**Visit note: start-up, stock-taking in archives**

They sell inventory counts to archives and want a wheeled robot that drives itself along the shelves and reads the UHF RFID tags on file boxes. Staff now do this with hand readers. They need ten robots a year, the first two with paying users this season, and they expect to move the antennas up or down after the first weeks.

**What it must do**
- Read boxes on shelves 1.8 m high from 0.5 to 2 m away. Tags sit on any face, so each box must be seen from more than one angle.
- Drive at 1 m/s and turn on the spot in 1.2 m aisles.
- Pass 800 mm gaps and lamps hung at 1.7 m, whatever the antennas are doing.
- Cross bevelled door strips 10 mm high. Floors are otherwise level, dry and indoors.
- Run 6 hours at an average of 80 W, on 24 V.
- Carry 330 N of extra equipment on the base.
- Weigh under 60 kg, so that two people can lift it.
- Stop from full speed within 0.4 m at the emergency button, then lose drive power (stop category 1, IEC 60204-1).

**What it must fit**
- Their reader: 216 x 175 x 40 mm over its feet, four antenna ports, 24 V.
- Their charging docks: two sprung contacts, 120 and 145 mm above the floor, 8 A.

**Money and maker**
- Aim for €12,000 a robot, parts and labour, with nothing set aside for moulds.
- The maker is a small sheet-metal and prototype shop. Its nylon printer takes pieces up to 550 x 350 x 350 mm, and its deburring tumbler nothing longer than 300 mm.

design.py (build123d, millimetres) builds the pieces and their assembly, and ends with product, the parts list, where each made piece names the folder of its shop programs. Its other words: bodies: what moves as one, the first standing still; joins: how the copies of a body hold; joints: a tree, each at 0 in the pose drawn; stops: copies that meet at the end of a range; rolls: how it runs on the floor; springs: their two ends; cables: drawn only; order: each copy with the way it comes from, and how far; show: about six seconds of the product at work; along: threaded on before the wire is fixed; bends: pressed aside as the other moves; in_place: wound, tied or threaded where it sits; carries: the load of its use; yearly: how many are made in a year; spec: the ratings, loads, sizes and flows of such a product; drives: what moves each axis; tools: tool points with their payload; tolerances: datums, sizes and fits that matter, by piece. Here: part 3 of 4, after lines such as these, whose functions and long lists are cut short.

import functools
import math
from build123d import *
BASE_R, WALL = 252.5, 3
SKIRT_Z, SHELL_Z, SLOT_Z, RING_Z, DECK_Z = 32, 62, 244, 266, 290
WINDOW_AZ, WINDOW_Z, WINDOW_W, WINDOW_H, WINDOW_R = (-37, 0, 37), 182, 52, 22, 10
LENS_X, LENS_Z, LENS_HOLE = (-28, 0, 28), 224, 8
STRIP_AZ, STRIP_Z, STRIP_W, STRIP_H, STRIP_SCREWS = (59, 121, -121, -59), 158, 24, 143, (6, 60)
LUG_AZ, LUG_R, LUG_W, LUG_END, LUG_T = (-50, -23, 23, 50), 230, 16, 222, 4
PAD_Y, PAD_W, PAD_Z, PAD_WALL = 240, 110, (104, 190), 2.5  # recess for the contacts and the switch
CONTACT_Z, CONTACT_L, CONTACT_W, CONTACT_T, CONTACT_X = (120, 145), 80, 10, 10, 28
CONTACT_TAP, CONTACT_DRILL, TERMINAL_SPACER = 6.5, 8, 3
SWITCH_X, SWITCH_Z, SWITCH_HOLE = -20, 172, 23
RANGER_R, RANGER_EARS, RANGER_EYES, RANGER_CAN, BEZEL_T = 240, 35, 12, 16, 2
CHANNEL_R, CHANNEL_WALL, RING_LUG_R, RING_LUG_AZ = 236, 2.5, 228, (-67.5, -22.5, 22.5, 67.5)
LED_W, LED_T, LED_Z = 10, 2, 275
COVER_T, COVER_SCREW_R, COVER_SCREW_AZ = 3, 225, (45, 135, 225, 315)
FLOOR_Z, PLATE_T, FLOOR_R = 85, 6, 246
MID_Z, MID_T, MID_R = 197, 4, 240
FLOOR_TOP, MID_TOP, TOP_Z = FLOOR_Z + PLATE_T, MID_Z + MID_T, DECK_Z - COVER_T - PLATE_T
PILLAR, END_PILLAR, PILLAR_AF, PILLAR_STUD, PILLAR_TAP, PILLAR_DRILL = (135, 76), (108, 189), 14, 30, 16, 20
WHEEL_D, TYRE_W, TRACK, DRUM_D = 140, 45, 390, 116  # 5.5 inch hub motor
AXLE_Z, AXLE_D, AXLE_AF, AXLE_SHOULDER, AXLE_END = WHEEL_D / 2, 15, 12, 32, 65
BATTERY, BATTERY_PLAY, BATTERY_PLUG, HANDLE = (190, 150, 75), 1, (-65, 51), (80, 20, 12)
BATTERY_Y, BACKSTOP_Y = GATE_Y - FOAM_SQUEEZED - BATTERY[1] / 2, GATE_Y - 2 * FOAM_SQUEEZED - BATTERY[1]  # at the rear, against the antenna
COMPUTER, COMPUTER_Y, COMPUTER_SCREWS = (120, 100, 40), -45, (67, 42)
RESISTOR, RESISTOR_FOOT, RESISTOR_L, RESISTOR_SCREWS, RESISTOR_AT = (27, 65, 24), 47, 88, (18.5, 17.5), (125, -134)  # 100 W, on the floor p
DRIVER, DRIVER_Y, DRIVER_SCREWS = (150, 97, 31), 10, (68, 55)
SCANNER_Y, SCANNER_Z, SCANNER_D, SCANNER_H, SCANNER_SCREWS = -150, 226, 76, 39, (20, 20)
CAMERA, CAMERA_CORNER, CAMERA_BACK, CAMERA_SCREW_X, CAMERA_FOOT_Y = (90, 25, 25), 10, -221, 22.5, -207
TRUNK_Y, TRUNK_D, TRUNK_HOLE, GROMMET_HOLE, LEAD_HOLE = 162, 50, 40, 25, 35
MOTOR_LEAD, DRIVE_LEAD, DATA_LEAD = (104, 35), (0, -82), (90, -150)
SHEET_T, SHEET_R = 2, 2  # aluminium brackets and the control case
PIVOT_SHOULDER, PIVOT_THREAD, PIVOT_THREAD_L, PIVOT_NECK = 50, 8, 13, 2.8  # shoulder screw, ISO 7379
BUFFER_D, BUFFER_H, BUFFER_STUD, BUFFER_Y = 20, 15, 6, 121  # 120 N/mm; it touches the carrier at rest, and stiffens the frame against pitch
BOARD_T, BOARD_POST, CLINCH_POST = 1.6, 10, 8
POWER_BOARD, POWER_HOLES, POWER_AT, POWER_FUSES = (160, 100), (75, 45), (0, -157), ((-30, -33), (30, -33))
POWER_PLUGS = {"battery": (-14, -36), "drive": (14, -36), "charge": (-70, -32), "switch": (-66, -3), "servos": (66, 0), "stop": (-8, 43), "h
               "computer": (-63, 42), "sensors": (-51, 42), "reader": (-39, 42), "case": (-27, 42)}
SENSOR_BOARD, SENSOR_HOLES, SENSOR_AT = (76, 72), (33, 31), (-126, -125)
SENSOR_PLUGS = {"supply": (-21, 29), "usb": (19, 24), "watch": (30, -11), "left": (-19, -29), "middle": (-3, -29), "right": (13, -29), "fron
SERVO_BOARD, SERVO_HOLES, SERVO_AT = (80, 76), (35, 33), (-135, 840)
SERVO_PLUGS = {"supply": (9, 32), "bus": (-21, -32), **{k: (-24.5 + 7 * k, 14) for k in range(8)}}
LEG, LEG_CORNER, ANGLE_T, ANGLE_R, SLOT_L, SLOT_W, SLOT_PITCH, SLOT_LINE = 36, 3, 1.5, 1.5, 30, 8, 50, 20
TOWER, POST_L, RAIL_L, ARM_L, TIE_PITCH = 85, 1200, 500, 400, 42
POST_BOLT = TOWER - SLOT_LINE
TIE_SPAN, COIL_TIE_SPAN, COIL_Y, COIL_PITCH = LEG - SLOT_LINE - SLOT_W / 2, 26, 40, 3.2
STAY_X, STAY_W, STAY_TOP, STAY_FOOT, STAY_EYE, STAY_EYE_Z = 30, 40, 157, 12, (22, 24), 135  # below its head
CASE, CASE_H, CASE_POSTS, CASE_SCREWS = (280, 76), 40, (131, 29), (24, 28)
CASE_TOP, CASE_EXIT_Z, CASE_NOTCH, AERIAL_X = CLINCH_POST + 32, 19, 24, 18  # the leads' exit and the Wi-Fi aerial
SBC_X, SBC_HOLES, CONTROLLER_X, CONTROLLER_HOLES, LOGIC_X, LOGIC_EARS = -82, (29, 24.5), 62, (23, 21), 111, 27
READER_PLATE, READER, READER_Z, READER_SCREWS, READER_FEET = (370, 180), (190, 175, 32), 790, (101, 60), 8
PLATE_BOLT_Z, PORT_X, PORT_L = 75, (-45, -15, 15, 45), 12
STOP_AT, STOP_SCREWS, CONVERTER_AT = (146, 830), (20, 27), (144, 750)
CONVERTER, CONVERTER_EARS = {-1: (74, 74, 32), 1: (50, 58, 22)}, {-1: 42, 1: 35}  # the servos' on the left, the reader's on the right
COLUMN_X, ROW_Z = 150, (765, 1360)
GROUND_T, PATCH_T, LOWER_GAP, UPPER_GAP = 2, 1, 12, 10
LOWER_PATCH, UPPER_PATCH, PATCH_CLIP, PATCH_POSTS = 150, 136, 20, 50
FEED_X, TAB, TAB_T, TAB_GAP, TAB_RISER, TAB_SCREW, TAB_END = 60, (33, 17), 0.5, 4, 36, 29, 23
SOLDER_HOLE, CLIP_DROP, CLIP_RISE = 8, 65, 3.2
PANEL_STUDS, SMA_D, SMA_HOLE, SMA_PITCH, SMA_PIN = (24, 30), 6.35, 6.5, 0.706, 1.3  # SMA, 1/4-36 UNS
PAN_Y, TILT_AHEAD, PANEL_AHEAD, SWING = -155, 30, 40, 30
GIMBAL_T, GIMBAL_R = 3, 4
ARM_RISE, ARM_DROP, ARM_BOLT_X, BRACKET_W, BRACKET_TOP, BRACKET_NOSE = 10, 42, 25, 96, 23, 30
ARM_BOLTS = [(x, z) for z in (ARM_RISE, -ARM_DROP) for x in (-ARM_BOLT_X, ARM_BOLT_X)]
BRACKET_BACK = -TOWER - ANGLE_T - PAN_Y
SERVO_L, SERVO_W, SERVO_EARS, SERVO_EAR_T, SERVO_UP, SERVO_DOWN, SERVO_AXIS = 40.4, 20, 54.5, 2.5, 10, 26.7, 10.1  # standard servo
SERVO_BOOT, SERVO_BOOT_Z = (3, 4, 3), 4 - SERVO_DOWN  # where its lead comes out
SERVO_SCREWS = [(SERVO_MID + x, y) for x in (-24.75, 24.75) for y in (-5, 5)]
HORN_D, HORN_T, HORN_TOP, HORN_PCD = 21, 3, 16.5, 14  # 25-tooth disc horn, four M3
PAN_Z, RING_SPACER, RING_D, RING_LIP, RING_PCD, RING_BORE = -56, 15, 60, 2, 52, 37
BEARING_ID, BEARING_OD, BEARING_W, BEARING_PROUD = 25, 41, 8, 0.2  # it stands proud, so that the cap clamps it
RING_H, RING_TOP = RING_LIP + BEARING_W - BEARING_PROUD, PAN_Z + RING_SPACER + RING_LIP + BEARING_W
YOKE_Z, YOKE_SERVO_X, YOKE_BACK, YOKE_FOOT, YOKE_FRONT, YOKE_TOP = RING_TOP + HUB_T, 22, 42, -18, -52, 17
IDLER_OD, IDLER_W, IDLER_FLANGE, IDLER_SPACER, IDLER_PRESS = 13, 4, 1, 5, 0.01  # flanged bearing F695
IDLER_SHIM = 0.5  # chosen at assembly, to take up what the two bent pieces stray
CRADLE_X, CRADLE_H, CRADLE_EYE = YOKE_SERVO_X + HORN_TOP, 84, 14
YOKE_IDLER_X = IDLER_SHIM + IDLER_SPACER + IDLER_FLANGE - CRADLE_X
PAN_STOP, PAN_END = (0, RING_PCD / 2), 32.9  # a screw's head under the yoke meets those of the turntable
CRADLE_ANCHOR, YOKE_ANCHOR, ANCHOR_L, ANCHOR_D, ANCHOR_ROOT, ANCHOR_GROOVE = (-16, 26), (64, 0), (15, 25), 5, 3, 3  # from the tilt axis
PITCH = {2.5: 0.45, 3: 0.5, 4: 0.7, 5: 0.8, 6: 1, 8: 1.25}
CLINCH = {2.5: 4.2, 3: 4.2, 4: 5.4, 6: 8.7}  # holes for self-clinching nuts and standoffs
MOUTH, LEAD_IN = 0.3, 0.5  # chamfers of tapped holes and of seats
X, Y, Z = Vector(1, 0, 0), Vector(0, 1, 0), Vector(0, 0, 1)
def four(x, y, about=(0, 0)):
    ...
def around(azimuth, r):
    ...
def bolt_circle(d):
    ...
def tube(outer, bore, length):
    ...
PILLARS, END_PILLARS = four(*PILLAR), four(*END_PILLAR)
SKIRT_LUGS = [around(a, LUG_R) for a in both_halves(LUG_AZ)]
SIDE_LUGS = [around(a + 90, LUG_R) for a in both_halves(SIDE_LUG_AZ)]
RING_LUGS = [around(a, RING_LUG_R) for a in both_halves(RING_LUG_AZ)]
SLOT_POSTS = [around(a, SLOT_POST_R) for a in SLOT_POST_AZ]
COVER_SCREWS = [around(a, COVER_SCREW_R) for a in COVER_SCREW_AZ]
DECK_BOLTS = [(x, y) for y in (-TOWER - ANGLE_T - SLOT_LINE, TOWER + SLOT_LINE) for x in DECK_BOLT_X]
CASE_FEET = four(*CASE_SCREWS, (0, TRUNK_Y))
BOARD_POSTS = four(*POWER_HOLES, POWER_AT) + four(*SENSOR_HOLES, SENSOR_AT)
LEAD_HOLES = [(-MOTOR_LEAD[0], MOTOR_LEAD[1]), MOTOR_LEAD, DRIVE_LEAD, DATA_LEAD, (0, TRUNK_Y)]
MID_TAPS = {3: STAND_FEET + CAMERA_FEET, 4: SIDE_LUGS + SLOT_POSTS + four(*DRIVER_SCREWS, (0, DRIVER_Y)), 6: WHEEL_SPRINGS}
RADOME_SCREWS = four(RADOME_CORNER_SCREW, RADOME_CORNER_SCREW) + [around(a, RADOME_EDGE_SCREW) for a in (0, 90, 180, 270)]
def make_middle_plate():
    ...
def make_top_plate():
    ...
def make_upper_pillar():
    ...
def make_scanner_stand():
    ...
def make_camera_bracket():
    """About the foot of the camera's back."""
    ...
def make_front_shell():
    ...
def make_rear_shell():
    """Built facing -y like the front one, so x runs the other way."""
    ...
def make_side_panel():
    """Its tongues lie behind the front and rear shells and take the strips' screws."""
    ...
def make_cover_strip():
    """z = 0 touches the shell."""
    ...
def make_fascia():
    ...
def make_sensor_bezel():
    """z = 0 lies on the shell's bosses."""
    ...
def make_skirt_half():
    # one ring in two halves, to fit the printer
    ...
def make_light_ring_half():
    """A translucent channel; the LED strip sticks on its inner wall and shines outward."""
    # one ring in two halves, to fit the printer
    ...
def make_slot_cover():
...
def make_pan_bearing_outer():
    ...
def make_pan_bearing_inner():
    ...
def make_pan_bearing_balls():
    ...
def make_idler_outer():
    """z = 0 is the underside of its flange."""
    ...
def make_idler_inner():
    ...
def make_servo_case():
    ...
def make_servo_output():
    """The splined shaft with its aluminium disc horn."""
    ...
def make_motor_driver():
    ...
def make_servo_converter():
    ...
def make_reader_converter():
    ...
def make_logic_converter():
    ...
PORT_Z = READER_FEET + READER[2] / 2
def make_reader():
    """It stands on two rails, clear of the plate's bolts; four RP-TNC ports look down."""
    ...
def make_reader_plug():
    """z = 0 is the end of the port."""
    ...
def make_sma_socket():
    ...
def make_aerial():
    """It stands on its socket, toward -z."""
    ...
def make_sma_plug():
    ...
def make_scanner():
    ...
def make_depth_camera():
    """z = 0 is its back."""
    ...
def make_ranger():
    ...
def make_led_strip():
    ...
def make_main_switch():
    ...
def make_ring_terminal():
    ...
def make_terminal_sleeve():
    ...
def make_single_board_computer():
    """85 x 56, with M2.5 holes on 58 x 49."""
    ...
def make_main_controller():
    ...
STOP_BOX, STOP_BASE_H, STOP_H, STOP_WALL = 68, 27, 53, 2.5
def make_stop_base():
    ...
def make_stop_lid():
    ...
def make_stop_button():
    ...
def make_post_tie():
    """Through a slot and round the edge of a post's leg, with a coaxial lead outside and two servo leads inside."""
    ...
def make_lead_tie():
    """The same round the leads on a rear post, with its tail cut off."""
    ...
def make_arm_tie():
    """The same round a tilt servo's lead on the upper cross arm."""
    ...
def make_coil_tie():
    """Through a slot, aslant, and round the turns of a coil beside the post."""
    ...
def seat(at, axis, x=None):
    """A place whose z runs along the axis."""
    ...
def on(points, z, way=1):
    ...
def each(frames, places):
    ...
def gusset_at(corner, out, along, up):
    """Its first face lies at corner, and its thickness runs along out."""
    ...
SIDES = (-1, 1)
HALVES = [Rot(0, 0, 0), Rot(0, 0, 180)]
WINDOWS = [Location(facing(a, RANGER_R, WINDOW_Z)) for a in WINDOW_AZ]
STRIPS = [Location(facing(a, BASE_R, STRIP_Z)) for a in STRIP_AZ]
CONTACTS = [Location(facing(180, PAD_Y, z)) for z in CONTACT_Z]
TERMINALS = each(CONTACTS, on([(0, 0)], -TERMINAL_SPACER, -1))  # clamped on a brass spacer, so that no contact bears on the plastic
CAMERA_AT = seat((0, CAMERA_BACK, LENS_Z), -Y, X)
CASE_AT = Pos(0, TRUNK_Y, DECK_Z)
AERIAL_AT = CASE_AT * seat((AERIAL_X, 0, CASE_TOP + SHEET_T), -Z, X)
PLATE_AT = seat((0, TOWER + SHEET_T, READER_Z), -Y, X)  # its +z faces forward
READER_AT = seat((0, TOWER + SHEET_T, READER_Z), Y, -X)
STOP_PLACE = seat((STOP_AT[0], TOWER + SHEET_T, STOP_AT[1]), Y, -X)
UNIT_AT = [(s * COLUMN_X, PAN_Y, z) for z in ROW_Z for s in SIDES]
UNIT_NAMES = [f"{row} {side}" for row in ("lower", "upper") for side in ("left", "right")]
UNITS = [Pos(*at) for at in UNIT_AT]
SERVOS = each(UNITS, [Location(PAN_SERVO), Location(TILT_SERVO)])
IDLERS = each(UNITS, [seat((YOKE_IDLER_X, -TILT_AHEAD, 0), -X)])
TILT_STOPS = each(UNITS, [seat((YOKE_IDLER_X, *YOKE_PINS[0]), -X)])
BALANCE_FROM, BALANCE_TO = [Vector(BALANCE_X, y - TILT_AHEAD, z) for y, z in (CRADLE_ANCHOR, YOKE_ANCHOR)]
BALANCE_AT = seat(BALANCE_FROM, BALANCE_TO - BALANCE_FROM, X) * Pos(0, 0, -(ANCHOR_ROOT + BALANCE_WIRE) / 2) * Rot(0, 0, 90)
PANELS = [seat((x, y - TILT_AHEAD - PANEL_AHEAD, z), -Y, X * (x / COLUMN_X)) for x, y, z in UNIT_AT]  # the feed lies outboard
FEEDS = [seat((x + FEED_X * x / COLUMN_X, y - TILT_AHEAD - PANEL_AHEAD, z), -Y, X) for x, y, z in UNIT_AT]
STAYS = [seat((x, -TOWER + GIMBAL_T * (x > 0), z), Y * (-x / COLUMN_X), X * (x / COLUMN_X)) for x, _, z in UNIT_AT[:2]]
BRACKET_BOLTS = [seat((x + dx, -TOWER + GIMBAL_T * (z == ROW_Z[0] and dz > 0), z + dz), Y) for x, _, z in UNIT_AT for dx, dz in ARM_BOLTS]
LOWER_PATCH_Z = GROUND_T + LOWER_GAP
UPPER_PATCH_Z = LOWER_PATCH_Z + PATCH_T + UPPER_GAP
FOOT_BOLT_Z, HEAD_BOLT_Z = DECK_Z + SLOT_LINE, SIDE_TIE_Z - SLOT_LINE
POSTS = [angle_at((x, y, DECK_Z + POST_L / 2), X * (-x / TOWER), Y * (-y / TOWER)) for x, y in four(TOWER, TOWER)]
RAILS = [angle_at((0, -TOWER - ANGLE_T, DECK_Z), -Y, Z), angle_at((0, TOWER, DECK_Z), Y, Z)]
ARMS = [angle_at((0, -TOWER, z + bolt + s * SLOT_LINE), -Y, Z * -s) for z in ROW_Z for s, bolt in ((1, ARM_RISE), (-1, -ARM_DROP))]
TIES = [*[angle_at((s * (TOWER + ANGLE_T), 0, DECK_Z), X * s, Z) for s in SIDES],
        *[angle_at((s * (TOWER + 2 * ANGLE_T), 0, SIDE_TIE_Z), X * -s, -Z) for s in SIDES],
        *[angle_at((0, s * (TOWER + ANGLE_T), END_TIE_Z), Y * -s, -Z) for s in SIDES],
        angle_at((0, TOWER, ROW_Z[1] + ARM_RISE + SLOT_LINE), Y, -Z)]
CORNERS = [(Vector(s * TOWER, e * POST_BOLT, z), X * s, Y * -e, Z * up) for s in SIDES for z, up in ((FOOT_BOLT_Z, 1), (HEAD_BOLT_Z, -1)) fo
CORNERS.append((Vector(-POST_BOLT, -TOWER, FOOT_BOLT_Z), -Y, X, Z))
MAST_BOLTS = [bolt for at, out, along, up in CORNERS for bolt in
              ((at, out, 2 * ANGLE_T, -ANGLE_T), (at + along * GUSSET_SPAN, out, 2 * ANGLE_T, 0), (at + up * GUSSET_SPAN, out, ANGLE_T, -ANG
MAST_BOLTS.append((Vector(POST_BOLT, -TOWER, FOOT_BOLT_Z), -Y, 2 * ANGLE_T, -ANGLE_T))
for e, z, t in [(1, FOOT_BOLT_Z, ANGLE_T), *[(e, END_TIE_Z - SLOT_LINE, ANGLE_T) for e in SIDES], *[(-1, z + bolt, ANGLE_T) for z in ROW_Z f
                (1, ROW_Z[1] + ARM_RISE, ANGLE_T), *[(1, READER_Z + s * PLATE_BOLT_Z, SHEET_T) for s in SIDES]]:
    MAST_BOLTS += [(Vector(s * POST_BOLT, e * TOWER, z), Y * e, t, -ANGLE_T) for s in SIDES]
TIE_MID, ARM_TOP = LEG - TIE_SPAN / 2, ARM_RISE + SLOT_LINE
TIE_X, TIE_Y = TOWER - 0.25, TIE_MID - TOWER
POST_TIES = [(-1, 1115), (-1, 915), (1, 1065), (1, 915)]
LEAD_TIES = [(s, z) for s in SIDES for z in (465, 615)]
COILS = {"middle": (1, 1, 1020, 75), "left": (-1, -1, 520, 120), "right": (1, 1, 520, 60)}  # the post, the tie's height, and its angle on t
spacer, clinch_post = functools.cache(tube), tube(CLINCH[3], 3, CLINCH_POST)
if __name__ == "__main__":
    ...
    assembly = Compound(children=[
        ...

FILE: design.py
        Pos(*POWER_AT, FLOOR_TOP + BOARD_POST) * make_power_board(),  # Power board-1
        Pos(*SENSOR_AT, FLOOR_TOP + BOARD_POST) * make_sensor_board(),  # Sensor board-1
        *each(on(BOARD_POSTS, FLOOR_TOP + BOARD_POST + BOARD_T) + each([PLATE_AT], on(SERVO_BOARD_FEET, CLINCH_POST + BOARD_T)), [screw("button", 3, 6)]),  # Board screw
        Pos(0, 0, MID_Z) * make_middle_plate(),  # Middle plate-1
        *each(on(LEAD_HOLES, MID_TOP), [make_snap_bushing()]),  # Snap bushing
        *each(on(PILLARS, MID_Z + (MID_T + PILLAR_STUD) / 2), [set_screw(6, PILLAR_STUD)]),  # Pillar stud
        *each(on(PILLARS, MID_TOP), [make_upper_pillar()]),  # Upper pillar
        Pos(0, DRIVER_Y, MID_TOP) * make_motor_driver(),  # Motor driver-1
        Pos(0, SCANNER_Y, MID_TOP) * make_scanner_stand(),  # Scanner stand-1
        Pos(0, SCANNER_Y, SCANNER_Z) * make_scanner(),  # Laser scanner-1
        Pos(0, CAMERA_BACK, MID_TOP) * make_camera_bracket(),  # Camera bracket-1
        CAMERA_AT * make_depth_camera(),  # Depth camera-1
        *each(on(four(*SCANNER_SCREWS, (0, SCANNER_Y)), SCANNER_Z - SHEET_T, -1) + each([CAMERA_AT], on([(s * CAMERA_SCREW_X, 0) for s in SIDES], -SHEET_T, -1)) + on(MID_TAPS[3], MID_TOP + SHEET_T), [screw("button", 3, 6)]),  # Sensor screw
        *each(on(SLOT_POSTS, MID_TOP), [standoff(4, SLOT_Z - COVER_T - MID_TOP, 8, 8)]),  # Slot standoff
        *each([Rot(0, 0, s * 90) for s in (1, -1)], [make_side_panel()]),  # Side panel
        HALVES[0] * make_front_shell(),  # Front shell-1
        HALVES[1] * make_rear_shell(),  # Rear shell-1
        *each(each(STRIPS, on(four(*STRIP_SCREWS), -WALL - LEAD_IN)), [make_insert()]),  # Shell insert
        *each(on(SIDE_LUGS, MID_TOP + LUG_T), [screw("button", 4, 8)]),  # Shell screw
        HALVES[0] * make_fascia(),  # Fascia-1
        *each(WINDOWS, [make_sensor_bezel()]),  # Sensor bezel
        *each(WINDOWS, [make_ranger()]),  # Ultrasonic ranger
        *each(each(WINDOWS, on([(s * RANGER_EARS, 0) for s in SIDES], -BEZEL_T - BOARD_T, -1)), [screw("pan", 2.9, 9.5)]),  # Ranger screw
        *each(CONTACTS, [make_charging_strip()]),  # Charging strip
        *each(TERMINALS, [Pos(0, 0, -TERMINAL_SPACER) * spacer(6, 3.2, TERMINAL_SPACER)]),  # Terminal spacer
        *each(TERMINALS, [make_ring_terminal()]),  # Ring terminal
        *each(TERMINALS, [make_terminal_sleeve()]),  # Terminal sleeve
        *each(TERMINALS, [Pos(0, 0, 0.8) * tube(7, 3.2, 0.5)]),  # Terminal washer
        *each(TERMINALS, [Pos(0, 0, 1.3) * screw("button", 3, 10)]),  # Terminal screw
        *each(each(CONTACTS, on([(s * CONTACT_X, 0) for s in SIDES], -PAD_WALL, -1)), [screw("button", 3, 8)]),  # Contact screw
        seat((SWITCH_X, PAD_Y, SWITCH_Z), Y, -X) * make_main_switch(),  # Main switch-1
        *each(STRIPS, [make_cover_strip()]),  # Cover strip
        *each(each(STRIPS, on(four(*STRIP_SCREWS), WALL)), [screw("button", 3, 12)]),  # Strip screw
        *each(HALVES, [make_skirt_half()]),  # Skirt half
        *each(on(SKIRT_LUGS, FLOOR_Z - LUG_T, -1), [screw("button", 4, 8)]),  # Skirt screw
        Pos(0, 0, SLOT_Z - COVER_T) * make_slot_cover(),  # Slot cover-1
        *each(on(SLOT_POSTS, SLOT_Z) + on(COVER_SCREWS, DECK_Z), [screw("button", 4, 8)]),  # Cover screw
        Pos(0, TRUNK_Y, MID_TOP) * make_cable_trunk(),  # Cable trunk-1
        Pos(0, 0, TOP_Z) * make_top_plate(),  # Top plate-1
        *each(HALVES, [make_light_ring_half()]),  # Light ring half
        *each(HALVES, [make_led_strip()]),  # LED strip
        Pos(0, 0, RING_Z) * make_slot_ceiling(),  # Slot ceiling-1
        *each(on(RING_LUGS, RING_Z, -1), [screw("button", 4, 20)]),  # Light ring screw
        *each(on(PILLARS, TOP_Z + PLATE_T - 0.03), [sunk_screw(6, 16)]),  # Top plate screw
        Pos(0, 0, DECK_Z - COVER_T) * make_top_cover(),  # Top cover-1
        *each(on(DECK_BOLTS, DECK_Z - COVER_T), [make_deck_spacer()]),  # Deck spacer
        CASE_AT * make_case_base(),  # Case base-1
        *each(each([CASE_AT], on(CASE_BOARD_FEET, 0)), [tube(CLINCH[2.5], 2.5, CLINCH_POST)]),  # Case board standoff
        *each(each([CASE_AT], on(four(*CASE_POSTS) + LOGIC_FEET, 0)) + each([PLATE_AT], on(SERVO_BOARD_FEET, 0)), [clinch_post]),  # Clinch standoff
        *each(each([CASE_AT], on(four(*CASE_POSTS), CLINCH_POST)), [standoff(3, CASE_TOP - CLINCH_POST, 6, 6)]),  # Case standoff
        CASE_AT * Pos(SBC_X, 0, CLINCH_POST) * make_single_board_computer(),  # Algorithm computer-1
        CASE_AT * Pos(CONTROLLER_X, 0, CLINCH_POST) * make_main_controller(),  # Main controller-1
        CASE_AT * Pos(LOGIC_X, 0, CLINCH_POST) * make_logic_converter(),  # Logic converter-1
        *each(each([CASE_AT], on(CASE_BOARD_FEET, CLINCH_POST + BOARD_T)), [screw("button", 2.5, 6)]),  # Case board screw
        *each(each([CASE_AT], on(LOGIC_FEET, CLINCH_POST + 2) + on(four(*CASE_POSTS), CASE_TOP + SHEET_T)), [screw("button", 3, 6)]),  # Case screw
        *each(on(CASE_FEET, DECK_Z + SHEET_T), [screw("button", 4, 10)]),  # Case foot screw
        CASE_AT * Pos(0, 0, CASE_TOP) * make_case_cover(),  # Case cover-1
        *each(each([CASE_AT], [Pos(0, 0, SHEET_T), seat((0, -CASE[1] / 2, CASE_EXIT_Z), -Y)]), [make_grommet()]),  # Grommet
        AERIAL_AT * make_sma_socket(),  # Aerial socket-1
        AERIAL_AT * Pos(0, 0, -2) * nut(SMA_D, 2, af=8),  # Aerial nut-1
        AERIAL_AT * make_aerial(),  # Aerial-1
        *each(POSTS, [make_post()]),  # Post
        *each(RAILS, [make_deck_rail()]),  # Deck rail
        *each(ARMS, [make_cross_arm()]),  # Cross arm
        *each(TIES, [make_cross_tie()]),  # Cross tie
        *each([gusset_at(*corner) for corner in CORNERS], [make_gusset()]),  # Gusset
        seat((POST_BOLT, -TOWER, FOOT_BOLT_Z), -Y, X) * make_rail_shim(),  # Rail shim-1
        *each([seat(at + out * head, out) for at, out, head, _ in MAST_BOLTS], [hex_bolt(6, 12, 6.6, 14.2)]),  # Mast bolt
        *each([seat(at + out * under, -out) for at, out, _, under in MAST_BOLTS], [nut(6, 6, 14.2)]),  # Mast nut
        *each(on(DECK_BOLTS, DECK_Z + ANGLE_T), [hex_bolt(6, 12, 6.6, 14.2)]),  # Deck bolt
        PLATE_AT * make_reader_plate(),  # Reader plate-1
        *each(each([PLATE_AT], on(four(*READER_SCREWS) + STOP_FEET, SHEET_T) + on(CONVERTER_FEET, 0, -1)), [clinch_nut(4, 7.9, 2)]),  # Plate clinch nut
        READER_AT * make_reader(),  # RFID reader-1
        *each(each([READER_AT], [seat((-x, -READER[1] / 2 - PORT_L, PORT_Z), -Y) for x in PORT_X]), [make_reader_plug()]),  # Reader plug
        STOP_PLACE * make_stop_base(),  # Emergency stop base-1
        STOP_PLACE * make_stop_lid(),  # Emergency stop lid-1
        STOP_PLACE * make_stop_button(),  # Emergency stop button-1
        seat((-CONVERTER_AT[0], TOWER, CONVERTER_AT[1]), -Y, X) * make_servo_converter(),  # Servo converter-1
        seat((CONVERTER_AT[0], TOWER, CONVERTER_AT[1]), -Y, X) * make_reader_converter(),  # Reader converter-1
        seat((SERVO_AT[0], TOWER + SHEET_T - CLINCH_POST, SERVO_AT[1]), -Y, X) * make_servo_board(),  # Servo board-1
        *each(each([PLATE_AT], on(four(*READER_SCREWS), -2, -1) + on(STOP_FEET, -STOP_WALL, -1) + on(CONVERTER_FEET, SHEET_T + 2)), [screw("button", 4, 8)]),  # Plate screw
        *each(UNITS, [make_pan_bracket()]),  # Pan bracket
        *each(each(UNITS, [seat((x, BRACKET_BACK - GIMBAL_T, z), -Y) for x, z in ARM_BOLTS]), [clinch_nut(6, 11, 4)]),  # Bracket clinch nut
        *each(STAYS, [make_cable_stay()]),  # Cable stay
        *each(BRACKET_BOLTS, [hex_bolt(6, 12, 6.6, 14.2)]),  # Bracket bolt
        *each(SERVOS, [make_servo_case()]),  # Servo case
        *each(SERVOS, [make_servo_output()]),  # Servo output
        *each(each(SERVOS, on(SERVO_SCREWS, SERVO_EAR_T)), [screw("flanged", 3, 6)]),  # Servo screw
        *each(each(UNITS, on(bolt_circle(RING_PCD), PAN_Z)), [spacer(6, 3.2, RING_SPACER)]),  # Turntable spacer
        *each(UNITS, [Pos(0, 0, PAN_Z + RING_SPACER) * make_bearing_ring()]),  # Bearing ring
        *each(UNITS, [Pos(0, 0, RING_TOP - BEARING_W) * make_pan_bearing_outer()]),  # Pan bearing outer ring
        *each(UNITS, [Pos(0, 0, RING_TOP - BEARING_W) * make_pan_bearing_inner()]),  # Pan bearing inner ring
        *each(UNITS, [Pos(0, 0, RING_TOP - BEARING_W) * make_pan_bearing_balls()]),  # Pan bearing balls
        *each(UNITS, [Pos(0, 0, RING_TOP) * make_bearing_cap()]),  # Bearing cap
        *each(each(UNITS, on(bolt_circle(RING_PCD), RING_TOP + SHEET_T)), [screw("cap", 3, 30)]),  # Turntable screw
        *each(UNITS, [Pos(0, 0, RING_TOP) * make_pan_hub()]),  # Pan hub
        *each(UNITS, [make_yoke()]),  # Yoke
        *each(each(UNITS, on(bolt_circle(HORN_PCD), YOKE_Z + GIMBAL_T)), [screw("cap", 3, 10)]),  # Hub screw
        *each(each(SERVOS[0::2], on(bolt_circle(HORN_PCD), HORN_TOP)), [screw("cap", 3, 4)]),  # Driving screw
        *each(each(UNITS, on([PAN_STOP], YOKE_Z, -1)), [screw("cap", 3, 6)]),  # Pan stop screw
        *each(TILT_STOPS, [make_stop_pin()]),  # Tilt stop pin
        *each(TILT_STOPS, [make_stop_sleeve()]),  # Tilt stop sleeve
        *each(each(UNITS, [seat((-CRADLE_X - GIMBAL_T, BALANCE_FROM.Y, BALANCE_FROM.Z), -X)]), [spring_anchor(ANCHOR_L[0])]),  # Cradle anchor
        *each(each(UNITS, [seat((YOKE_IDLER_X, *YOKE_PINS[1]), -X)]), [spring_anchor(ANCHOR_L[1])]),  # Yoke anchor
        *each(UNITS, [BALANCE_AT * make_balance_spring()]),  # Balance spring
        *each(IDLERS, [make_idler_outer()]),  # Idler bearing outer ring
        *each(IDLERS, [make_idler_inner()]),  # Idler bearing inner ring
        *each(IDLERS, [Pos(0, 0, IDLER_FLANGE) * spacer(8, 5.2, IDLER_SPACER)]),  # Idler spacer
        *each(IDLERS, [Pos(0, 0, IDLER_FLANGE + IDLER_SPACER) * spacer(10, 5, IDLER_SHIM)]),  # Idler shim
        *each(IDLERS, [Pos(0, 0, IDLER_FLANGE + IDLER_SPACER + IDLER_SHIM + GIMBAL_T) * screw("button", 5, 20)]),  # Idler screw
        *each(IDLERS, [on([(0, 0)], IDLER_FLANGE - IDLER_W, -1)[0] * nut(5, 4.7, collar=1.5)]),  # Idler nut
        *each(UNITS, [Pos(0, -TILT_AHEAD, 0) * make_cradle()]),  # Cradle
        *each(each(SERVOS[1::2], on(bolt_circle(HORN_PCD), HORN_TOP + GIMBAL_T)), [screw("cap", 3, 6)]),  # Horn screw
        *each(PANELS, [make_ground_plate()]),  # Ground plate
        *each(each(PANELS, on(four(*PANEL_STUDS), GROUND_T, -1)), [rod(5, 12)]),  # Panel stud
        *each(each(PANELS, on(four(*PANEL_STUDS), -GIMBAL_T, -1)), [nut(5, 4.7, collar=1.5)]),  # Panel nut
        *each(each(PANELS, on([(0, 0)], 0, -1)), [screw("button", 4, 30)]),  # Patch screw
        *each(PANELS, [Pos(0, 0, GROUND_T) * spacer(8, 4.2, LOWER_GAP)]),  # Lower patch spacer
        *each(PANELS, [Pos(0, 0, LOWER_PATCH_Z) * make_lower_patch()]),  # Lower patch
        *each(PANELS, [Pos(0, 0, LOWER_PATCH_Z + PATCH_T) * spacer(8, 4.2, UPPER_GAP)]),  # Upper patch spacer
        *each(PANELS, [Pos(0, 0, UPPER_PATCH_Z) * make_upper_patch()]),  # Upper patch
        *each(PANELS, [Pos(0, 0, UPPER_PATCH_Z + PATCH_T) * nut(4, 3.2)]),  # Patch nut
        *each(each(PANELS, on(four(PATCH_POSTS, PATCH_POSTS), GROUND_T)), [spacer(6, 3.2, LOWER_GAP)]),  # Nylon spacer
        *each(each(PANELS, on(four(PATCH_POSTS, PATCH_POSTS), 0, -1)), [screw("pan", 3, 20)]),  # Nylon screw
        *each(each(PANELS, on(four(PATCH_POSTS, PATCH_POSTS), LOWER_PATCH_Z + PATCH_T)), [nut(3, 2.4)]),  # Nylon nut
        *each(PANELS, [make_feed_tab()]),  # Feed tab
        *each(PANELS, [Pos(TAB_SCREW, 0, LOWER_PATCH_Z + PATCH_T) * screw("button", 3, 6)]),  # Feed screw
        *each(PANELS, [on([(TAB_SCREW, 0)], LOWER_PATCH_Z - TAB_T, -1)[0] * nut(3, 2.4)]),  # Feed nut
        *each(FEEDS, [make_sma_socket()]),  # SMA socket
        *each(FEEDS, [Pos(0, 0, -2) * nut(SMA_D, 2, af=8)]),  # SMA nut
        *each(FEEDS, [make_sma_plug()]),  # SMA plug
        *each(each(FEEDS, on([(0, -CLIP_DROP)], 0, -1)), [make_coax_clip()]),  # Coax clip
        *each(PANELS, [make_radome()]),  # Radome
        *each(each(PANELS, on(RADOME_SCREWS, 0, -1)), [screw("pan", 2.9, 9.5)]),  # Radome screw
        *each([seat((s * TIE_X, TIE_Y, z), Z, X * s) for s, z in POST_TIES], [make_post_tie()]),  # Post tie
        *each([seat((s * -TIE_Y, TOWER + 1.5, z), Z, Y) for s, z in LEAD_TIES], [make_lead_tie()]),  # Lead tie
        *each([seat((s * (COLUMN_X - ARM_BOLT_X), -TOWER - TIE_MID, ROW_Z[1] + ARM_TOP + 0.3), X, Z) for s in SIDES], [make_arm_tie()]),  # Arm tie
        *each([seat((s * TIE_X, e * (POST_BOLT - SLOT_W / 2 - COIL_TIE_SPAN / 2), z), Z - X * s, Z + X * s) for s, e, z, _ in COILS.values()], [make_coil_tie()]),  # Coil tie
    ])


# ---------------------------------------------------------------- cables
def laid(body, corners, r):
    """Points and directions along straight runs whose corners are bent at the radius r."""
    points = [Vector(*c) for c in corners]
    ways = [(b - a).normalized() for a, b in zip(points, points[1:])]
    backs = [0, *[r * math.tan(math.radians(a.get_angle(b)) / 2) for a, b in zip(ways, ways[1:])], 0]
    out = []
    for a, b, way, after, before in zip(points, points[1:], ways, backs, backs[1:]):
        fit = min(1, (b - a).length / (after + before + 1e-9))
        for p in (a + way * after * fit, b - way * before * fit):
            if not out or (p - Vector(*out[-1][1])).length > 0.5:
                out.append([body, [round(v, 2) for v in p], [round(v, 4) for v in way]])
    return out


def lead(d, corners, finish="black rubber", r=None):
    return {"d": d, "finish": finish, "through": laid("frame", corners, r or 3.4 * d)}


def coil(name, radii, first, last, way):
    """Turns that hang side by side from one tie; first and last count eighths of a turn from it."""
    s, e, z, tied = COILS[name]
    middle, out = [k for k in range(first, last) if k % 8 == 0][1], []
    for k in range(first, last + 1):
        r, a = radii[k // 8 - first // 8], math.radians(tied + 45 * way * k)
        at = s * TIE_X + r * (math.cos(a) - math.cos(math.radians(tied))), e * COIL_Y + COIL_PITCH * (k - middle) / 8, z + r * (math.sin(a) - math.sin(math.radians(tied)))
        out.append(["frame", [round(v, 2) for v in at], [round(-way * math.sin(a), 4), 0, round(way * math.cos(a), 4)]])
    return out

def socket(at, plugs, name, z):
    """From a base board's socket straight up to the height z."""
    x, y = at[0] + plugs[name][0], at[1] + plugs[name][1]
    return [(x, y, FLOOR_TOP + BOARD_POST + BOARD_T), (x, y, z)]


def up_trunk(way, low, high):
    x, y = TRUNK_WAYS[way]
    return [(x, TRUNK_Y + y, low), (x, TRUNK_Y + y, high)]


def in_case(*corners):
    return [(x, TRUNK_Y + y, DECK_Z + z) for x, y, z in corners]


def out_of_case(way):
    """Forward through the cover's notch, and up behind the mast."""
    x, z = TRUNK_WAYS[way]
    return in_case((x, z - CASE[1] / 2 + 16, CASE_EXIT_Z + z), (x, -CASE[1] / 2 - 20 - z, CASE_EXIT_Z + z), (x, -CASE[1] / 2 - 20 - z, CASE_TOP + 25))


def to_deck(name, way, x, z, top=None):
    """From the power board over the battery and up the trunk; without a top, on out of the case."""
    return [*power(name, z), (x, -60, z), (x, 100, z), *up_trunk(way, z, top or DECK_Z + CASE_EXIT_Z + TRUNK_WAYS[way][1]), *([] if top else out_of_case(way)[1:])]


def servo_socket(name, ahead):
    x, z = SERVO_AT[0] + SERVO_PLUGS[name][0], SERVO_AT[1] + SERVO_PLUGS[name][1]
    face = TOWER + SHEET_T - CLINCH_POST - BOARD_T
    return [(x, face - ahead, z), (x, face, z)]


def motor_lead(s, body):
    """With a bow for the suspension's travel."""
    x, y = s * MOTOR_LEAD[0], MOTOR_LEAD[1]
    return {"d": 6, "finish": "black rubber", "through": [[body, [s * (TRACK / 2 - AXLE_END), 0, AXLE_Z], [-s, 0, 0]], [body, [s * 107, 0, AXLE_Z + 23], [0, 0, 1]], ["frame", [s * 110, -22, 142], [0, 0, 1]],
                                                         ["frame", [s * 108, 6, 166], [0, 1, 0]], *laid("frame", [(x, y, 193), (x, y, MID_TOP + 14), (s * DRIVER[0] / 2, y, MID_TOP + 14)], 21)]}


def brake_lead(end, finish):
    """Silicone wire of 2.5 mm2 from two pins of the brake socket, soldered to the resistor's front or rear terminal and sleeved."""
    (x, y), high, low = RESISTOR_AT, 140, FLOOR_TOP + RESISTOR[2] / 2
    tip, turn = y + end * RESISTOR_L / 2, y + end * (RESISTOR_L / 2 + 11)
    start = [(px, py + 4 * end, pz) for px, py, pz in power("brake", high)]
    return lead(3, [*start, (x - 8, start[0][1] + 8 * (end > 0), high), (x, turn, high), (x, turn, low), (x, tip, low)], finish)


def ranger_lead(name, azimuth, *by):
    return lead(3, [*socket(SENSOR_AT, SENSOR_PLUGS, name, by[0][2] if by else WINDOW_Z), *by, (*around(azimuth, RANGER_R - 36), WINDOW_Z), (*around(azimuth, RANGER_R - 11), WINDOW_Z)], "grey plastic")


def light_leads(name, x, y, *end):
    way = [*socket(SENSOR_AT, SENSOR_PLUGS, name, 193), (x - 40, -40, 193), (x - 40, y, 188), (x, y, 188), (x, y, LED_Z), *[(*p, LED_Z) for p in end]]
    return [lead(1.5, [(px + side, py, pz) for px, py, pz in way], finish) for side, finish in ((-1.2, "red plastic"), (1.2, "black rubber"))]


def servo_way(k, tilt):
    """From behind the cross arms to the servo board; the upper leads run inside the front posts."""
    x, _, z = UNIT_AT[k]
    s, y = x / COLUMN_X, TIE_Y - 2 + 4 * tilt
    header, inside, across = 2 * k + tilt, s * (TOWER - ANGLE_T - 1.1), 790 + 4 * (2 * k + tilt)
    way = [(s * 100, -40, z - 100 + 20 * tilt), (inside, -40, z - 135 + 10 * tilt), (inside, y, z - 180), (inside, y, 895), (inside, -34, 860 + 8 * tilt)] if z == ROW_Z[1] else [(s * 125, -36, across)] * (s > 0)
    return way + [(-100, -30, across)] * (s > 0) + servo_socket(header, 70 + 3 * header)


def pan_lead(k):
    """It turns back beside the servo, out of the panel's way."""
    x, y, z = UNIT_AT[k]
    out, boot, beside = z + PAN_Z + SERVO_BOOT_Z, y - SERVO_AXIS - SERVO_BOOT[0], x - 17 * x / COLUMN_X
    return lead(2, [(x, boot, out), (x, boot - 7, out), (beside, boot - 7, out), (beside, -60, out), *servo_way(k, 0)])


def tilt_lead(k):
    """It leaves the yoke on the pan axis, and goes through the stay's eye or along the upper arm."""
    x, y, z = UNIT_AT[k]
    s, out, front, eye, top = x / COLUMN_X, x + YOKE_SERVO_X + SERVO_BOOT_Z, y - TILT_AHEAD - SERVO_AXIS - SERVO_BOOT[0], z + STAY_EYE_Z - 8, z + ARM_TOP + 1.1
    held = ([(x + s * STAY_X, -TOWER - 8, eye), (x + s * STAY_X, -TOWER + 22, eye)] if z == ROW_Z[0]
            else [(x - s * 15, -TOWER - TIE_MID, top), (s * 105, -TOWER - TIE_MID, top), (s * 100, -70, top)])
    return {"d": 2, "finish": "black rubber", "through": laid(f"{UNIT_NAMES[k]} yoke", [(out, front, z), (out, front - 8, z), (out, front - 8, z + 18), (out, y, z + 18), (out, y, z + 32)], 6.8)
            + ([["frame", [x + s * 12, y + 22, top + 18], [s * 0.3, 0.95, 0]]] if z == ROW_Z[1] else []) + laid("frame", held + servo_way(k, 1), 6.8)}


def coax(k, way, port, finish="copper"):
    """From an antenna's plug through its clip, in a free bow under the panel, and by the given way to a port of the reader."""
    x, y, z = UNIT_AT[k]
    s, back, body = x / COLUMN_X, y - TILT_AHEAD - PANEL_AHEAD, f"{UNIT_NAMES[k]} antenna"
    x, end, under = x + s * FEED_X, (PORT_X[port], TOWER + SHEET_T + PORT_Z), READER_Z - READER[1] / 2 - PORT_L - 20
    here, down = way[-1][1], way[-1][2][2] < 0
    turn = [(*here[:2], 600 - 8 * port), (*end, 600 - 8 * port)] if down else [(*here[:2], 540), (*end, 620)]
    clipped = [[body, [x, back + off, z - drop], [0, 0, -1]] for off, drop in ((13.5, 16), (CLIP_RISE, CLIP_DROP - 8), (CLIP_RISE, CLIP_DROP + 8))]
    bow = [["frame", [0.8 * x, back + 45, z - 165], [-0.3 * s, 0.8, -0.5]]]
    bow += [["frame", [s * 122, -5, way[0][1][2] + 45], [-0.6 * s, 0, -0.8]]] * (z == ROW_Z[1])  # the lower leads take their slack from their coils
    return {"d": 3, "finish": finish, "through": [*clipped, *bow, *way, *laid("frame", [here, *turn, (*end, under)], 40)[1:]]}


TRUNK_WAYS = {"network": (4.5, -3.3), "case": (4.5, 3.3), "servos": (-1.7, 5.3), "reader": (-5.5, 0), "stop": (-1.7, -5.3), "bus": (-6, -5)}
power = functools.partial(socket, POWER_AT, POWER_PLUGS)
PORT_FACE, PORT_HEIGHT, BEHIND, OUTSIDE = COMPUTER[0] / 2, FLOOR_TOP + 24, TOWER + 2.2, TOWER + 1.6
STOP_Y, READER_Y, READER_UNDER = TOWER + SHEET_T + STOP_BASE_H / 2, TOWER + SHEET_T + PORT_Z, READER_Z - READER[1] / 2
OVER_PACK = FLOOR_TOP + BATTERY[2] + 8
USB_PLUG = SENSOR_AT[0] + SENSOR_PLUGS["usb"][0], SENSOR_AT[1] + SENSOR_PLUGS["usb"][1] + 3, FLOOR_TOP + BOARD_POST + BOARD_T + 6
PACK_PLUG = BATTERY_PLUG[0], BATTERY_Y + BATTERY[1] / 2 + 3, FLOOR_TOP + BATTERY_PLUG[1]


def into_computer(s, y, z):
    """Down beside it from the height z, to a port in its left or right face."""
    return [(s * DATA_LEAD[0], COMPUTER_Y + y, z), (s * DATA_LEAD[0], COMPUTER_Y + y, PORT_HEIGHT), (s * PORT_FACE, COMPUTER_Y + y, PORT_HEIGHT)]


def data_lead(off, z, *on_to):
    x, y, level = DATA_LEAD[0], DATA_LEAD[1] + off, 162 + off
    return lead(3, [*into_computer(1, 2 * off - 20, level)[::-1], (x, y, level), (x, y, z), *on_to], "blue plastic")


def up_post(s, place):
    """Side by side under the two ties of a rear post."""
    return [(s * (TOWER - LEG + 2.2 + 3.9 * place), BEHIND, z) for z in (440, 640)]


def into_converter(s, off):
    x = s * (CONVERTER_AT[0] + off)
    return [(s * 100, TOWER + 7, 660), (x, 74, 685), (x, 74, CONVERTER_AT[1] - CONVERTER[s][1] / 2)]


# Supply. Battery: 25.9 V (22 to 29.4), 20 Ah, through the 40 A main fuse on the power board. The main switch, fused at 10 A, feeds the logic and payload rails, the stop circuit and the precharge.
#   Drive rail, two 40 A stop relays in series and a 30 A fuse: dual servo driver, and from it each hub motor with its Hall sensors and encoder (one lead through the axle).
#   Servo rail, 7.5 A, behind the stop relays: converter to 6 V 20 A, servo board with a 3 A fuse and a shunt a channel, eight servos of 2.5 A at stall with their potentiometers (three cores each).
#     Over 1.2 A for half a second in any channel turns the servos' rail off, and the algorithm computer reads which it was.
#   Logic rail, 5 A: navigation computer (USB to scanner, camera and sensor board, CAN to the driver), sensor board (5 V to three rangers; LED strips, pulsed to their rated current).
#   Payload rail, 5 A: converter to a steady 24 V for the reader; converter to 5 V 5 A for main controller (Wi-Fi by the aerial on the case) and algorithm computer (serial between them, I2C to the servo board).
#   Stop circuit, 1 A, category 1: each contact of the button feeds one quick-stop input of the driver, which halts at 1.8 m/s2 (0.28 m and 0.56 s from 1 m/s), and one relay's coil, which a capacitor holds that long.
#     The sensor board drops the relays after 0.7 s; without it they drop within 3 s. It reads both contacts, the voltage behind each relay and the brake resistor, and arms them only after a reset:
#     one at once, the other when 10 ohm have charged the rail through a third relay and a slow 1 A fuse of their own.
#   With the relays dropped, the brake resistor lies across the drive rail: 1 ohm and 100 W on the floor plate, against 59 W if the robot is pushed at 1 m/s. There are no holding brakes (it works on level floors) and no fans.
#   The charging strips feed the battery through a 10 A fuse and diodes. Fuses and plugs lie behind the front shell, the battery and its plug behind the rear one.
# Leads to the shells and the case's cover have a service loop, those to the deck unplug at the base's boards and draw up through the trunk, and most plugs are not drawn
CABLES = [
    lead(7, [*power("battery", 187), (PACK_PLUG[0], -110, 187), (PACK_PLUG[0], PACK_PLUG[1] + 24, 187), (PACK_PLUG[0], PACK_PLUG[1] + 24, PACK_PLUG[2]), PACK_PLUG], "red plastic"),
    lead(5, [*power("switch", OVER_PACK), (-26, -60, OVER_PACK), (-26, 100, OVER_PACK), (SWITCH_X, 180, SWITCH_Z), (SWITCH_X, PAD_Y - 25, SWITCH_Z)], "red plastic"),
    *[lead(3, [*[(x + s, y, h) for x, y, h in power("charge", 166)], (s - 78, -100, 166), (s - 50, 20, OVER_PACK), (s - 50, 208, OVER_PACK), (s - 50, PAD_Y - 15, z), (-20, PAD_Y - 5, z), (-12, PAD_Y - 5, z)], finish)
      for z, s, finish in zip(CONTACT_Z, (-2.5, 2.5), ("black rubber", "red plastic"))],
    lead(7, [*power("drive", 160), (*DRIVE_LEAD, 160), (*DRIVE_LEAD, MID_TOP + 16), (DRIVE_LEAD[0], DRIVER_Y - DRIVER[1] / 2, MID_TOP + 16)], "red plastic"),
    lead(3, [*power("halt", 150), (DRIVE_LEAD[0] + 9, DRIVE_LEAD[1], 150), (DRIVE_LEAD[0] + 9, DRIVE_LEAD[1], MID_TOP + 14), (22, DRIVER_Y - DRIVER[1] / 2, MID_TOP + 14)], "yellow plastic"),
    brake_lead(-1, "black rubber"), brake_lead(1, "red plastic"),
    motor_lead(-1, "left carrier"), motor_lead(1, "right carrier"),
    lead(4, [*power("computer", 150), *into_computer(-1, -30, 150)], "red plastic"),
    lead(3, [*power("sensors", 158), *socket(SENSOR_AT, SENSOR_PLUGS, "supply", 158)[::-1]], "red plastic"),
    lead(4, [*power("watch", 146), (30, -136, 146), *socket(SENSOR_AT, SENSOR_PLUGS, "watch", 146)[::-1]], "grey plastic"),
    lead(3, [USB_PLUG, (USB_PLUG[0], COMPUTER_Y + 5, USB_PLUG[2]), (-PORT_FACE, COMPUTER_Y + 5, USB_PLUG[2])], "blue plastic"),
    ranger_lead("left", WINDOW_AZ[0], (-105, -125, 160)), ranger_lead("middle", WINDOW_AZ[1], (-60, -148, 153), (-6, -148, 153), (-4, -148, WINDOW_Z)), ranger_lead("right", WINDOW_AZ[2], (-70, -142, 147), (98, -142, 147), (105, -135, WINDOW_Z)),
    *light_leads("front light", -10, TRUNK_Y - 4, (0, TRUNK_Y - 30), (0, -CHANNEL_R - CHANNEL_WALL)),
    *light_leads("rear light", -10, TRUNK_Y + 4, (0, TRUNK_Y + 30), (0, CHANNEL_R + CHANNEL_WALL)),
    data_lead(8, MID_TOP + 14, (40, -80, MID_TOP + 14), (40, DRIVER_Y - DRIVER[1] / 2, MID_TOP + 14)),
    data_lead(0, SCANNER_Z + 8, (SCANNER_D / 2, SCANNER_Y, SCANNER_Z + 8)),
    data_lead(-8, LENS_Z + 7, (36, -198, LENS_Z + 7), (36, CAMERA_BACK, LENS_Z + 7)),
    lead(4, [*into_computer(1, 25, OVER_PACK)[::-1], (DATA_LEAD[0] - 15, 80, OVER_PACK), *up_trunk("network", OVER_PACK, DECK_Z + 17), *in_case((CONTROLLER_X - 28, 8, 17))], "blue plastic"),
    lead(4, [*to_deck("case", "case", -7, OVER_PACK, DECK_Z + 23), *in_case((22, 27, 23), (68, 27, 23), (84, 17, 23), (LOGIC_X - 14, 17, 23))], "red plastic"),
    lead(1.4, in_case((AERIAL_X, 0, CASE_TOP + SHEET_T - 8), (AERIAL_X, 0, 27), (CONTROLLER_X + 6, 0, 27), (CONTROLLER_X + 6, 0, 12.6)), "grey plastic"),
    lead(2, in_case((LOGIC_X - 14, 4, 25), (CONTROLLER_X + 22, 4, 25), (CONTROLLER_X + 22, 4, 18.1)), "red plastic"),
    lead(2.4, in_case((LOGIC_X - 12, 8, 26), (LOGIC_X - 12, 8, 35), (76, 31, 35), (SBC_X, 31, 35), (SBC_X - 32, 24.5, 35), (SBC_X - 32, 24.5, 18.1)), "red plastic"),
    lead(2.4, in_case((CONTROLLER_X + 22, -6, 18.1), (CONTROLLER_X + 22, -6, 31), (30, -22, 31), (-30, -22, 31), (SBC_X - 20, 24.5, 31), (SBC_X - 20, 24.5, 18.1)), "blue plastic"),
    lead(4, [*in_case((CONTROLLER_X - 28, -8, CASE_EXIT_Z - 3.3), (4.5, -8, CASE_EXIT_Z - 3.3)), *out_of_case("network")[1:], *up_post(-1, 0), (-75, READER_Y, 670), (-75, READER_Y, READER_UNDER)]),
    lead(4, [*to_deck("stop", "stop", -12, OVER_PACK + 6), *up_post(1, 1), (STOP_AT[0], STOP_Y, 690), (STOP_AT[0], STOP_Y, STOP_AT[1] - 46)]),
    lead(4, [*to_deck("reader", "reader", -18, OVER_PACK), *up_post(1, 0), *into_converter(1, 16)]),
    lead(4, [*into_converter(1, -16)[:0:-1], (CONVERTER_AT[0] - 16, 74, 672), (75, READER_Y, 672), (75, READER_Y, READER_UNDER)], "red plastic"),
    lead(4, [*to_deck("servos", "servos", 24, OVER_PACK + 6), *up_post(-1, 1), *into_converter(-1, -20)]),
    lead(2.4, [*in_case((SBC_X - 8, 24.5, 18.1), (SBC_X - 8, 24.5, 28.5), (-30, 14, 28.5), (-6, 0, CASE_EXIT_Z - 5)), *out_of_case("bus")[1:], *up_post(-1, 2), (-105, 92, 655), (-180, 42, 700), (-180, 42, 780), *servo_socket("bus", 35)]),
    lead(6, [(28 - CONVERTER_AT[0], TOWER - CONVERTER[-1][2], CONVERTER_AT[1] + 20), (28 - CONVERTER_AT[0], 28, CONVERTER_AT[1] + 20), *servo_socket("supply", 49)], "red plastic"),
    *[pan_lead(k) for k in range(4)], *[tilt_lead(k) for k in range(4)],
    coax(0, coil("left", (84, 74, 80, 84), 1, 29, 1), 2),
    coax(1, coil("right", (84, 72, 80, 76), 1, 29, -1), 0),
    coax(2, laid("frame", [(-OUTSIDE, TIE_Y, 1122), (-OUTSIDE, TIE_Y, 895), (-OUTSIDE - 6, -12, 870), (-40, 30, 850), (-10, 36, 848)], 25) + coil("middle", (92, 98, 82, 90), -4, 18, 1), 1),
    coax(3, laid("frame", [(OUTSIDE, TIE_Y, 1072), (OUTSIDE, TIE_Y, 880), (OUTSIDE + 4, -30, 780), (30, -20, 700), (30, -20, 660)], 30), 3, "black rubber"),
]


# ---------------------------------------------------------------- pieces, bodies and the order of assembly
def made(material, finish, *names):
    return {name: {"folder": name.lower().replace(" ", "_"), "material": material, "finish": finish} for name in names}


def standard(sizes):
    return {name: {"bought": size} for size, names in sizes.items() for name in names}


def bought(what, material, finish, grams, *threads, **more):
    return {"bought": what, "material": material, "finish": finish, "grams": grams, **({"threads": list(threads)} if threads else {}), **more}


def thread(male, d, start, end, pitch=None):
    return {"male": male, "d": d, "pitch": pitch or PITCH[d], "from": list(start), "to": list(end)}


def axial(male, d, z0, z1, pitch=None):
    return thread(male, d, (0, 0, z0), (0, 0, z1), pitch)


def tapped(d, points, z0, z1):
    return [thread(False, d, (x, y, z0), (x, y, z1)) for x, y in points]


def copies(name, first=1, count=1):
    return [f"{name}-{k}" for k in range(first, first + count)]


def of(k, name, count=1):
    """The copies that belong to the k-th of several like units."""
    return copies(name, k * count + 1, count)


def motor_fixed(k):
    return of(k, "Hub motor stator") + of(k, "Hub motor winding") + of(k, "Hub motor encoder") + of(k, "Hub motor bearing", 2)


def motor_turning(k):
    return of(k, "Hub motor rotor") + of(k, "Hub motor magnets") + of(k, "Hub motor cover") + of(k, "Tyre")


def put(names, way, travel):
    return {"put": names, "from": [round(v, 6) for v in way], "travel": travel}


def group(name, steps, way, travel):
    return [{"group": name, "steps": steps}, put([f"@{name}"], way, travel)]


HUB_MOTOR = "brushless servo hub motor 5.5 inch, 24 V 150 W, 4 N m rated, 12 N m peak, with Hall sensors and 4096-count encoder"
SERVO = "hobby servo standard 60 g, digital, 180 deg, 2 N m, with potentiometer and aluminium disc horn"
CASTOR, PAN_BEARING, IDLER = "twin-wheel castor 50, plate 42 x 42, 40 kg", "thin section bearing 25 x 41 x 8, four-point, 2.9 kN", "flanged ball bearing F695-2RS, 5 x 13 x 4"
FRONT_CASTOR = "twin-wheel castor 65, polyurethane treads, 85 high, plate 42 x 42, 60 kg"
BUFFER, STOP = "rubber buffer 20 x 15, stud M6 x 6", "emergency stop station 68 x 68, 40 mm head, 2 NC, with cable gland"
TERMINAL, STOP_PIN = "crimp ring terminal M3, blue, 1.5-2.5 mm2", "stop pin M4 x 5, with urethane sleeve 9 x 10 and hexagon socket, nylon patch"
FLANGE_BOLT = bought("serrated hex flange bolt M6 x 12, class 8.8, zinc plated, DIN 6921", "steel, class 8.8", "zinc steel", 7.5, axial(True, 6, -2, -12))
BLUE, WHITE, BLACK, DARK_BLUE = "#2f9fd0 anodised aluminium", "#e9eaee paint", "black paint", "#171a5e"

PIECES = {
    **made("mild steel S235", BLACK, "Floor plate", "Middle plate", "Top plate"),
    **made("mild steel S235", "zinc steel", "Caster arm", "Inner hanger", "Outer hanger", "Spring pilot", "Axle clamp", "Deck spacer", "Battery gate"),
    **made("steel DC01", "zinc steel", "Battery strap", "Battery stop"),
    **made("steel DC01", WHITE, "Post", "Deck rail", "Cross arm", "Cross tie", "Gusset", "Rail shim"),
    **made("aluminium 6061-T6", "plain aluminium", "Lower pillar", "Gate pillar", "Upper pillar", "Wheel carrier", "Pan hub"),
    **made("aluminium 6061-T6", BLUE, "Bearing ring"),
    **made("aluminium 5052-H32", BLUE, "Pan bracket", "Yoke", "Cradle", "Bearing cap", "Cable stay"),
    **made("aluminium 5052-H32", "plain aluminium", "Scanner stand", "Camera bracket", "Case base", "Ground plate", "Lower patch", "Upper patch"),
    **made("aluminium 5052-H32", BLACK, "Case cover"), **made("aluminium 5052-H32", WHITE, "Reader plate"),
    **made("spring steel", "blackened steel", "Wheel spring", "Balance spring"),
    **made("brass C260", "nickel", "Charging strip"), **made("brass C260", "tin", "Feed tab"),
    **made("foam", "black rubber", "Battery pad"),
    **made("PA12", WHITE, "Front shell", "Rear shell", "Side panel", "Cover strip", "Radome"),
    **made("PA12", "#1d1e26 paint", "Skirt half", "Sensor bezel", "Cable trunk"),
    **made("PA12", f"{DARK_BLUE} paint", "Fascia"), **made("PA12", "#8fdcff plastic", "Light ring half"),
    **made("ABS", f"{DARK_BLUE} plastic", "Top cover", "Slot cover", "Slot ceiling"),
    **made("FR4", "green", "Power board", "Sensor board", "Servo board"),
    **standard({"ISO4026 M6x30 nylon patch": ["Pillar stud"], "ISO7040 M5": ["Idler nut", "Panel nut"], "ISO4032 M4": ["Patch nut"], "ISO4032 M3": ["Feed nut"], "ISO7089 M3": ["Terminal washer"], "ISO7089 M4": ["Caster washer"],
                "ISO4017 M4x8 nylon patch": ["Caster bolt"], "ISO4762 M6x16 nylon patch": ["Pillar screw", "Hanger screw"], "ISO4762 M5x20 nylon patch": ["Clamp screw"], "ISO4762 M5x8 nylon patch": ["Strap screw"],
                "ISO4762 M3x10 nylon patch": ["Hub screw"], "ISO4762 M3x6 nylon patch": ["Horn screw", "Pan stop screw"], "ISO4762 M3x4 nylon patch": ["Driving screw"],
                "ISO7380 M5x16 nylon patch": ["Gate screw"], "ISO7380 M4x8 nylon patch": ["Unit screw", "Plate screw", "Skirt screw"], "ISO7380 M3x6 nylon patch": ["Sensor screw", "Case screw", "Feed screw"],
                "ISO7380 M2.5x6": ["Case board screw"], "ISO7380 M3x6": ["Board screw"], "ISO7380 M3x8": ["Contact screw"], "ISO7380 M3x10 nylon patch": ["Terminal screw"], "ISO4762 M3x30 nylon patch": ["Turntable screw"],
                "ISO7380 M4x8": ["Shell screw", "Cover screw"], "ISO7380 M4x10": ["Case foot screw"], "ISO7380 M3x12": ["Strip screw"],
                "ISO7380 M4x20 nylon patch": ["Light ring screw"], "ISO7380 M4x30 nylon patch": ["Patch screw"], "ISO7380 M5x20": ["Idler screw"], "ISO10642 M6x16 nylon patch": ["Top plate screw", "Floor plate screw"],
                "ISO7380 M6x20 nylon patch": ["Caster arm screw"], "ISO4762 M6x12 nylon patch": ["Pilot screw"], "TAPPING 2.9x9.5": ["Ranger screw", "Radome screw"], "INSERT M3x6": ["Shell insert"],
                "CLINCH M4": ["Plate clinch nut"], "CLINCH M6": ["Bracket clinch nut"], "STANDOFF M2.5x8": ["Case board standoff"], "STANDOFF M3x8": ["Clinch standoff"], "STUD M5x12": ["Panel stud"]}),
    "Mast bolt": FLANGE_BOLT, "Deck bolt": FLANGE_BOLT, "Bracket bolt": FLANGE_BOLT,
    "Mast nut": bought("serrated flange nut M6, class 8, zinc plated, DIN 6923", "steel, class 8", "zinc steel", 3.8, axial(False, 6, 0, 6)),
    "Servo screw": bought("flanged button head screw M3 x 6, ISO 7380-2, class 10.9, nylon patch", "steel, class 10.9", "blackened steel", 0.6, axial(True, 3, 0, -6)),
    "Board standoff": bought("male-female hexagon standoff M3 x 10 + 6, 5.5 across flats, brass", "brass", "brass", 2.2, axial(True, 3, -0.75, -6), axial(False, 3, BOARD_POST, BOARD_POST - 6)),
    "Case standoff": bought("male-female hexagon standoff M3 x 32 + 6, 5.5 across flats, brass", "brass", "brass", 7, axial(True, 3, -0.75, -6), axial(False, 3, 32, 26)),
    "Slot standoff": bought("male-female hexagon standoff M4 x 40 + 8, 7 across flats, brass", "brass", "brass", 14, axial(True, 4, -1, -8), axial(False, 4, 40, 32)),
    "Turntable spacer": bought("aluminium round spacer M3 x 15, plain, outside 6", "aluminium", "plain aluminium", 0.8),
    "Idler spacer": bought("aluminium round spacer M5 x 5, plain, outside 8", "aluminium", "plain aluminium", 0.4),
    "Idler shim": bought("shim ring 5 x 10 x 0.5, steel, DIN 988", "steel strip, cold rolled", "steel", 0.23),
    "Terminal spacer": bought("brass round spacer M3 x 3, plain, outside 6", "brass", "nickel", 0.5),
    "Lower patch spacer": bought("aluminium round spacer M4 x 12, plain, outside 8", "aluminium", "plain aluminium", 1.2),
    "Upper patch spacer": bought("aluminium round spacer M4 x 10, plain, outside 8", "aluminium", "plain aluminium", 1),
    "Nylon spacer": bought("round spacer M3 x 12, bore 3.2, outside 6, nylon", "pa6", "natural white nylon", 0.3),
    "Nylon screw": bought("nylon pan head screw M3 x 20", "pa6", "natural white nylon", 0.2, axial(True, 3, 0, -20)),
    "Nylon nut": bought("nylon hexagon nut M3", "pa6", "natural white nylon", 0.1, axial(False, 3, 0, 2.4)),
    "Caster mount": bought(CASTOR, "zinc steel", "zinc steel", 55.6), "Caster hood": bought(CASTOR, "pa6", "black plastic", 27.6),
    "Caster left wheel": bought(CASTOR, "pa6", "black plastic", 17.3), "Caster right wheel": bought(CASTOR, "pa6", "black plastic", 17.3),
    "Front caster mount": bought(FRONT_CASTOR, "zinc steel", "zinc steel", 58), "Front caster body": bought(FRONT_CASTOR, "pa6", "black plastic", 42),
    **dict.fromkeys(("Front caster left wheel", "Front caster right wheel"), bought(FRONT_CASTOR, "pa6", "black plastic", 32)),
    "Pivot bush": bought("flanged composite bush 10 x 12 x 12, flange 18", "mild steel strip with sintered bronze and PTFE lining", "tin-plated steel", 4.2),
    "Pivot screw": bought("shoulder screw 10 x 50, M8, ISO 7379, 12.9, thread lock", "alloy steel 12.9", "blackened steel", 45.1, axial(True, PIVOT_THREAD, -PIVOT_NECK, -PIVOT_THREAD_L)),
    "Brake resistor": bought("aluminium-housed wirewound resistor 1 ohm 100 W, chassis mount", "aluminium", "gold", 115),
    **{name: bought(f"grooved anchor for tension springs 5 x {length}, M4 x 5, nylon patch", "steel", "zinc steel", grams, axial(True, 4, 0, -5)) for name, length, grams in zip(("Cradle anchor", "Yoke anchor"), ANCHOR_L, (3.1, 4.7))},
    "Tilt stop pin": bought(STOP_PIN, "steel", "blackened steel", 3.2, axial(True, 4, 0, -5)), "Tilt stop sleeve": bought(STOP_PIN, "polyurethane rubber, 90 shore a", "black rubber", 0.4),
    "Buffer plate": bought(BUFFER, "zinc steel", "zinc steel", 6.3, axial(True, 6, 0, -BUFFER_STUD)), "Buffer rubber": bought(BUFFER, "rubber, 55 shore a", "black rubber", 4.8),
    "Hub motor stator": bought(HUB_MOTOR, "steel", "blackened steel", 720), "Hub motor winding": bought(HUB_MOTOR, "copper", "copper", 280), "Hub motor encoder": bought(HUB_MOTOR, "FR4", "green", 12),
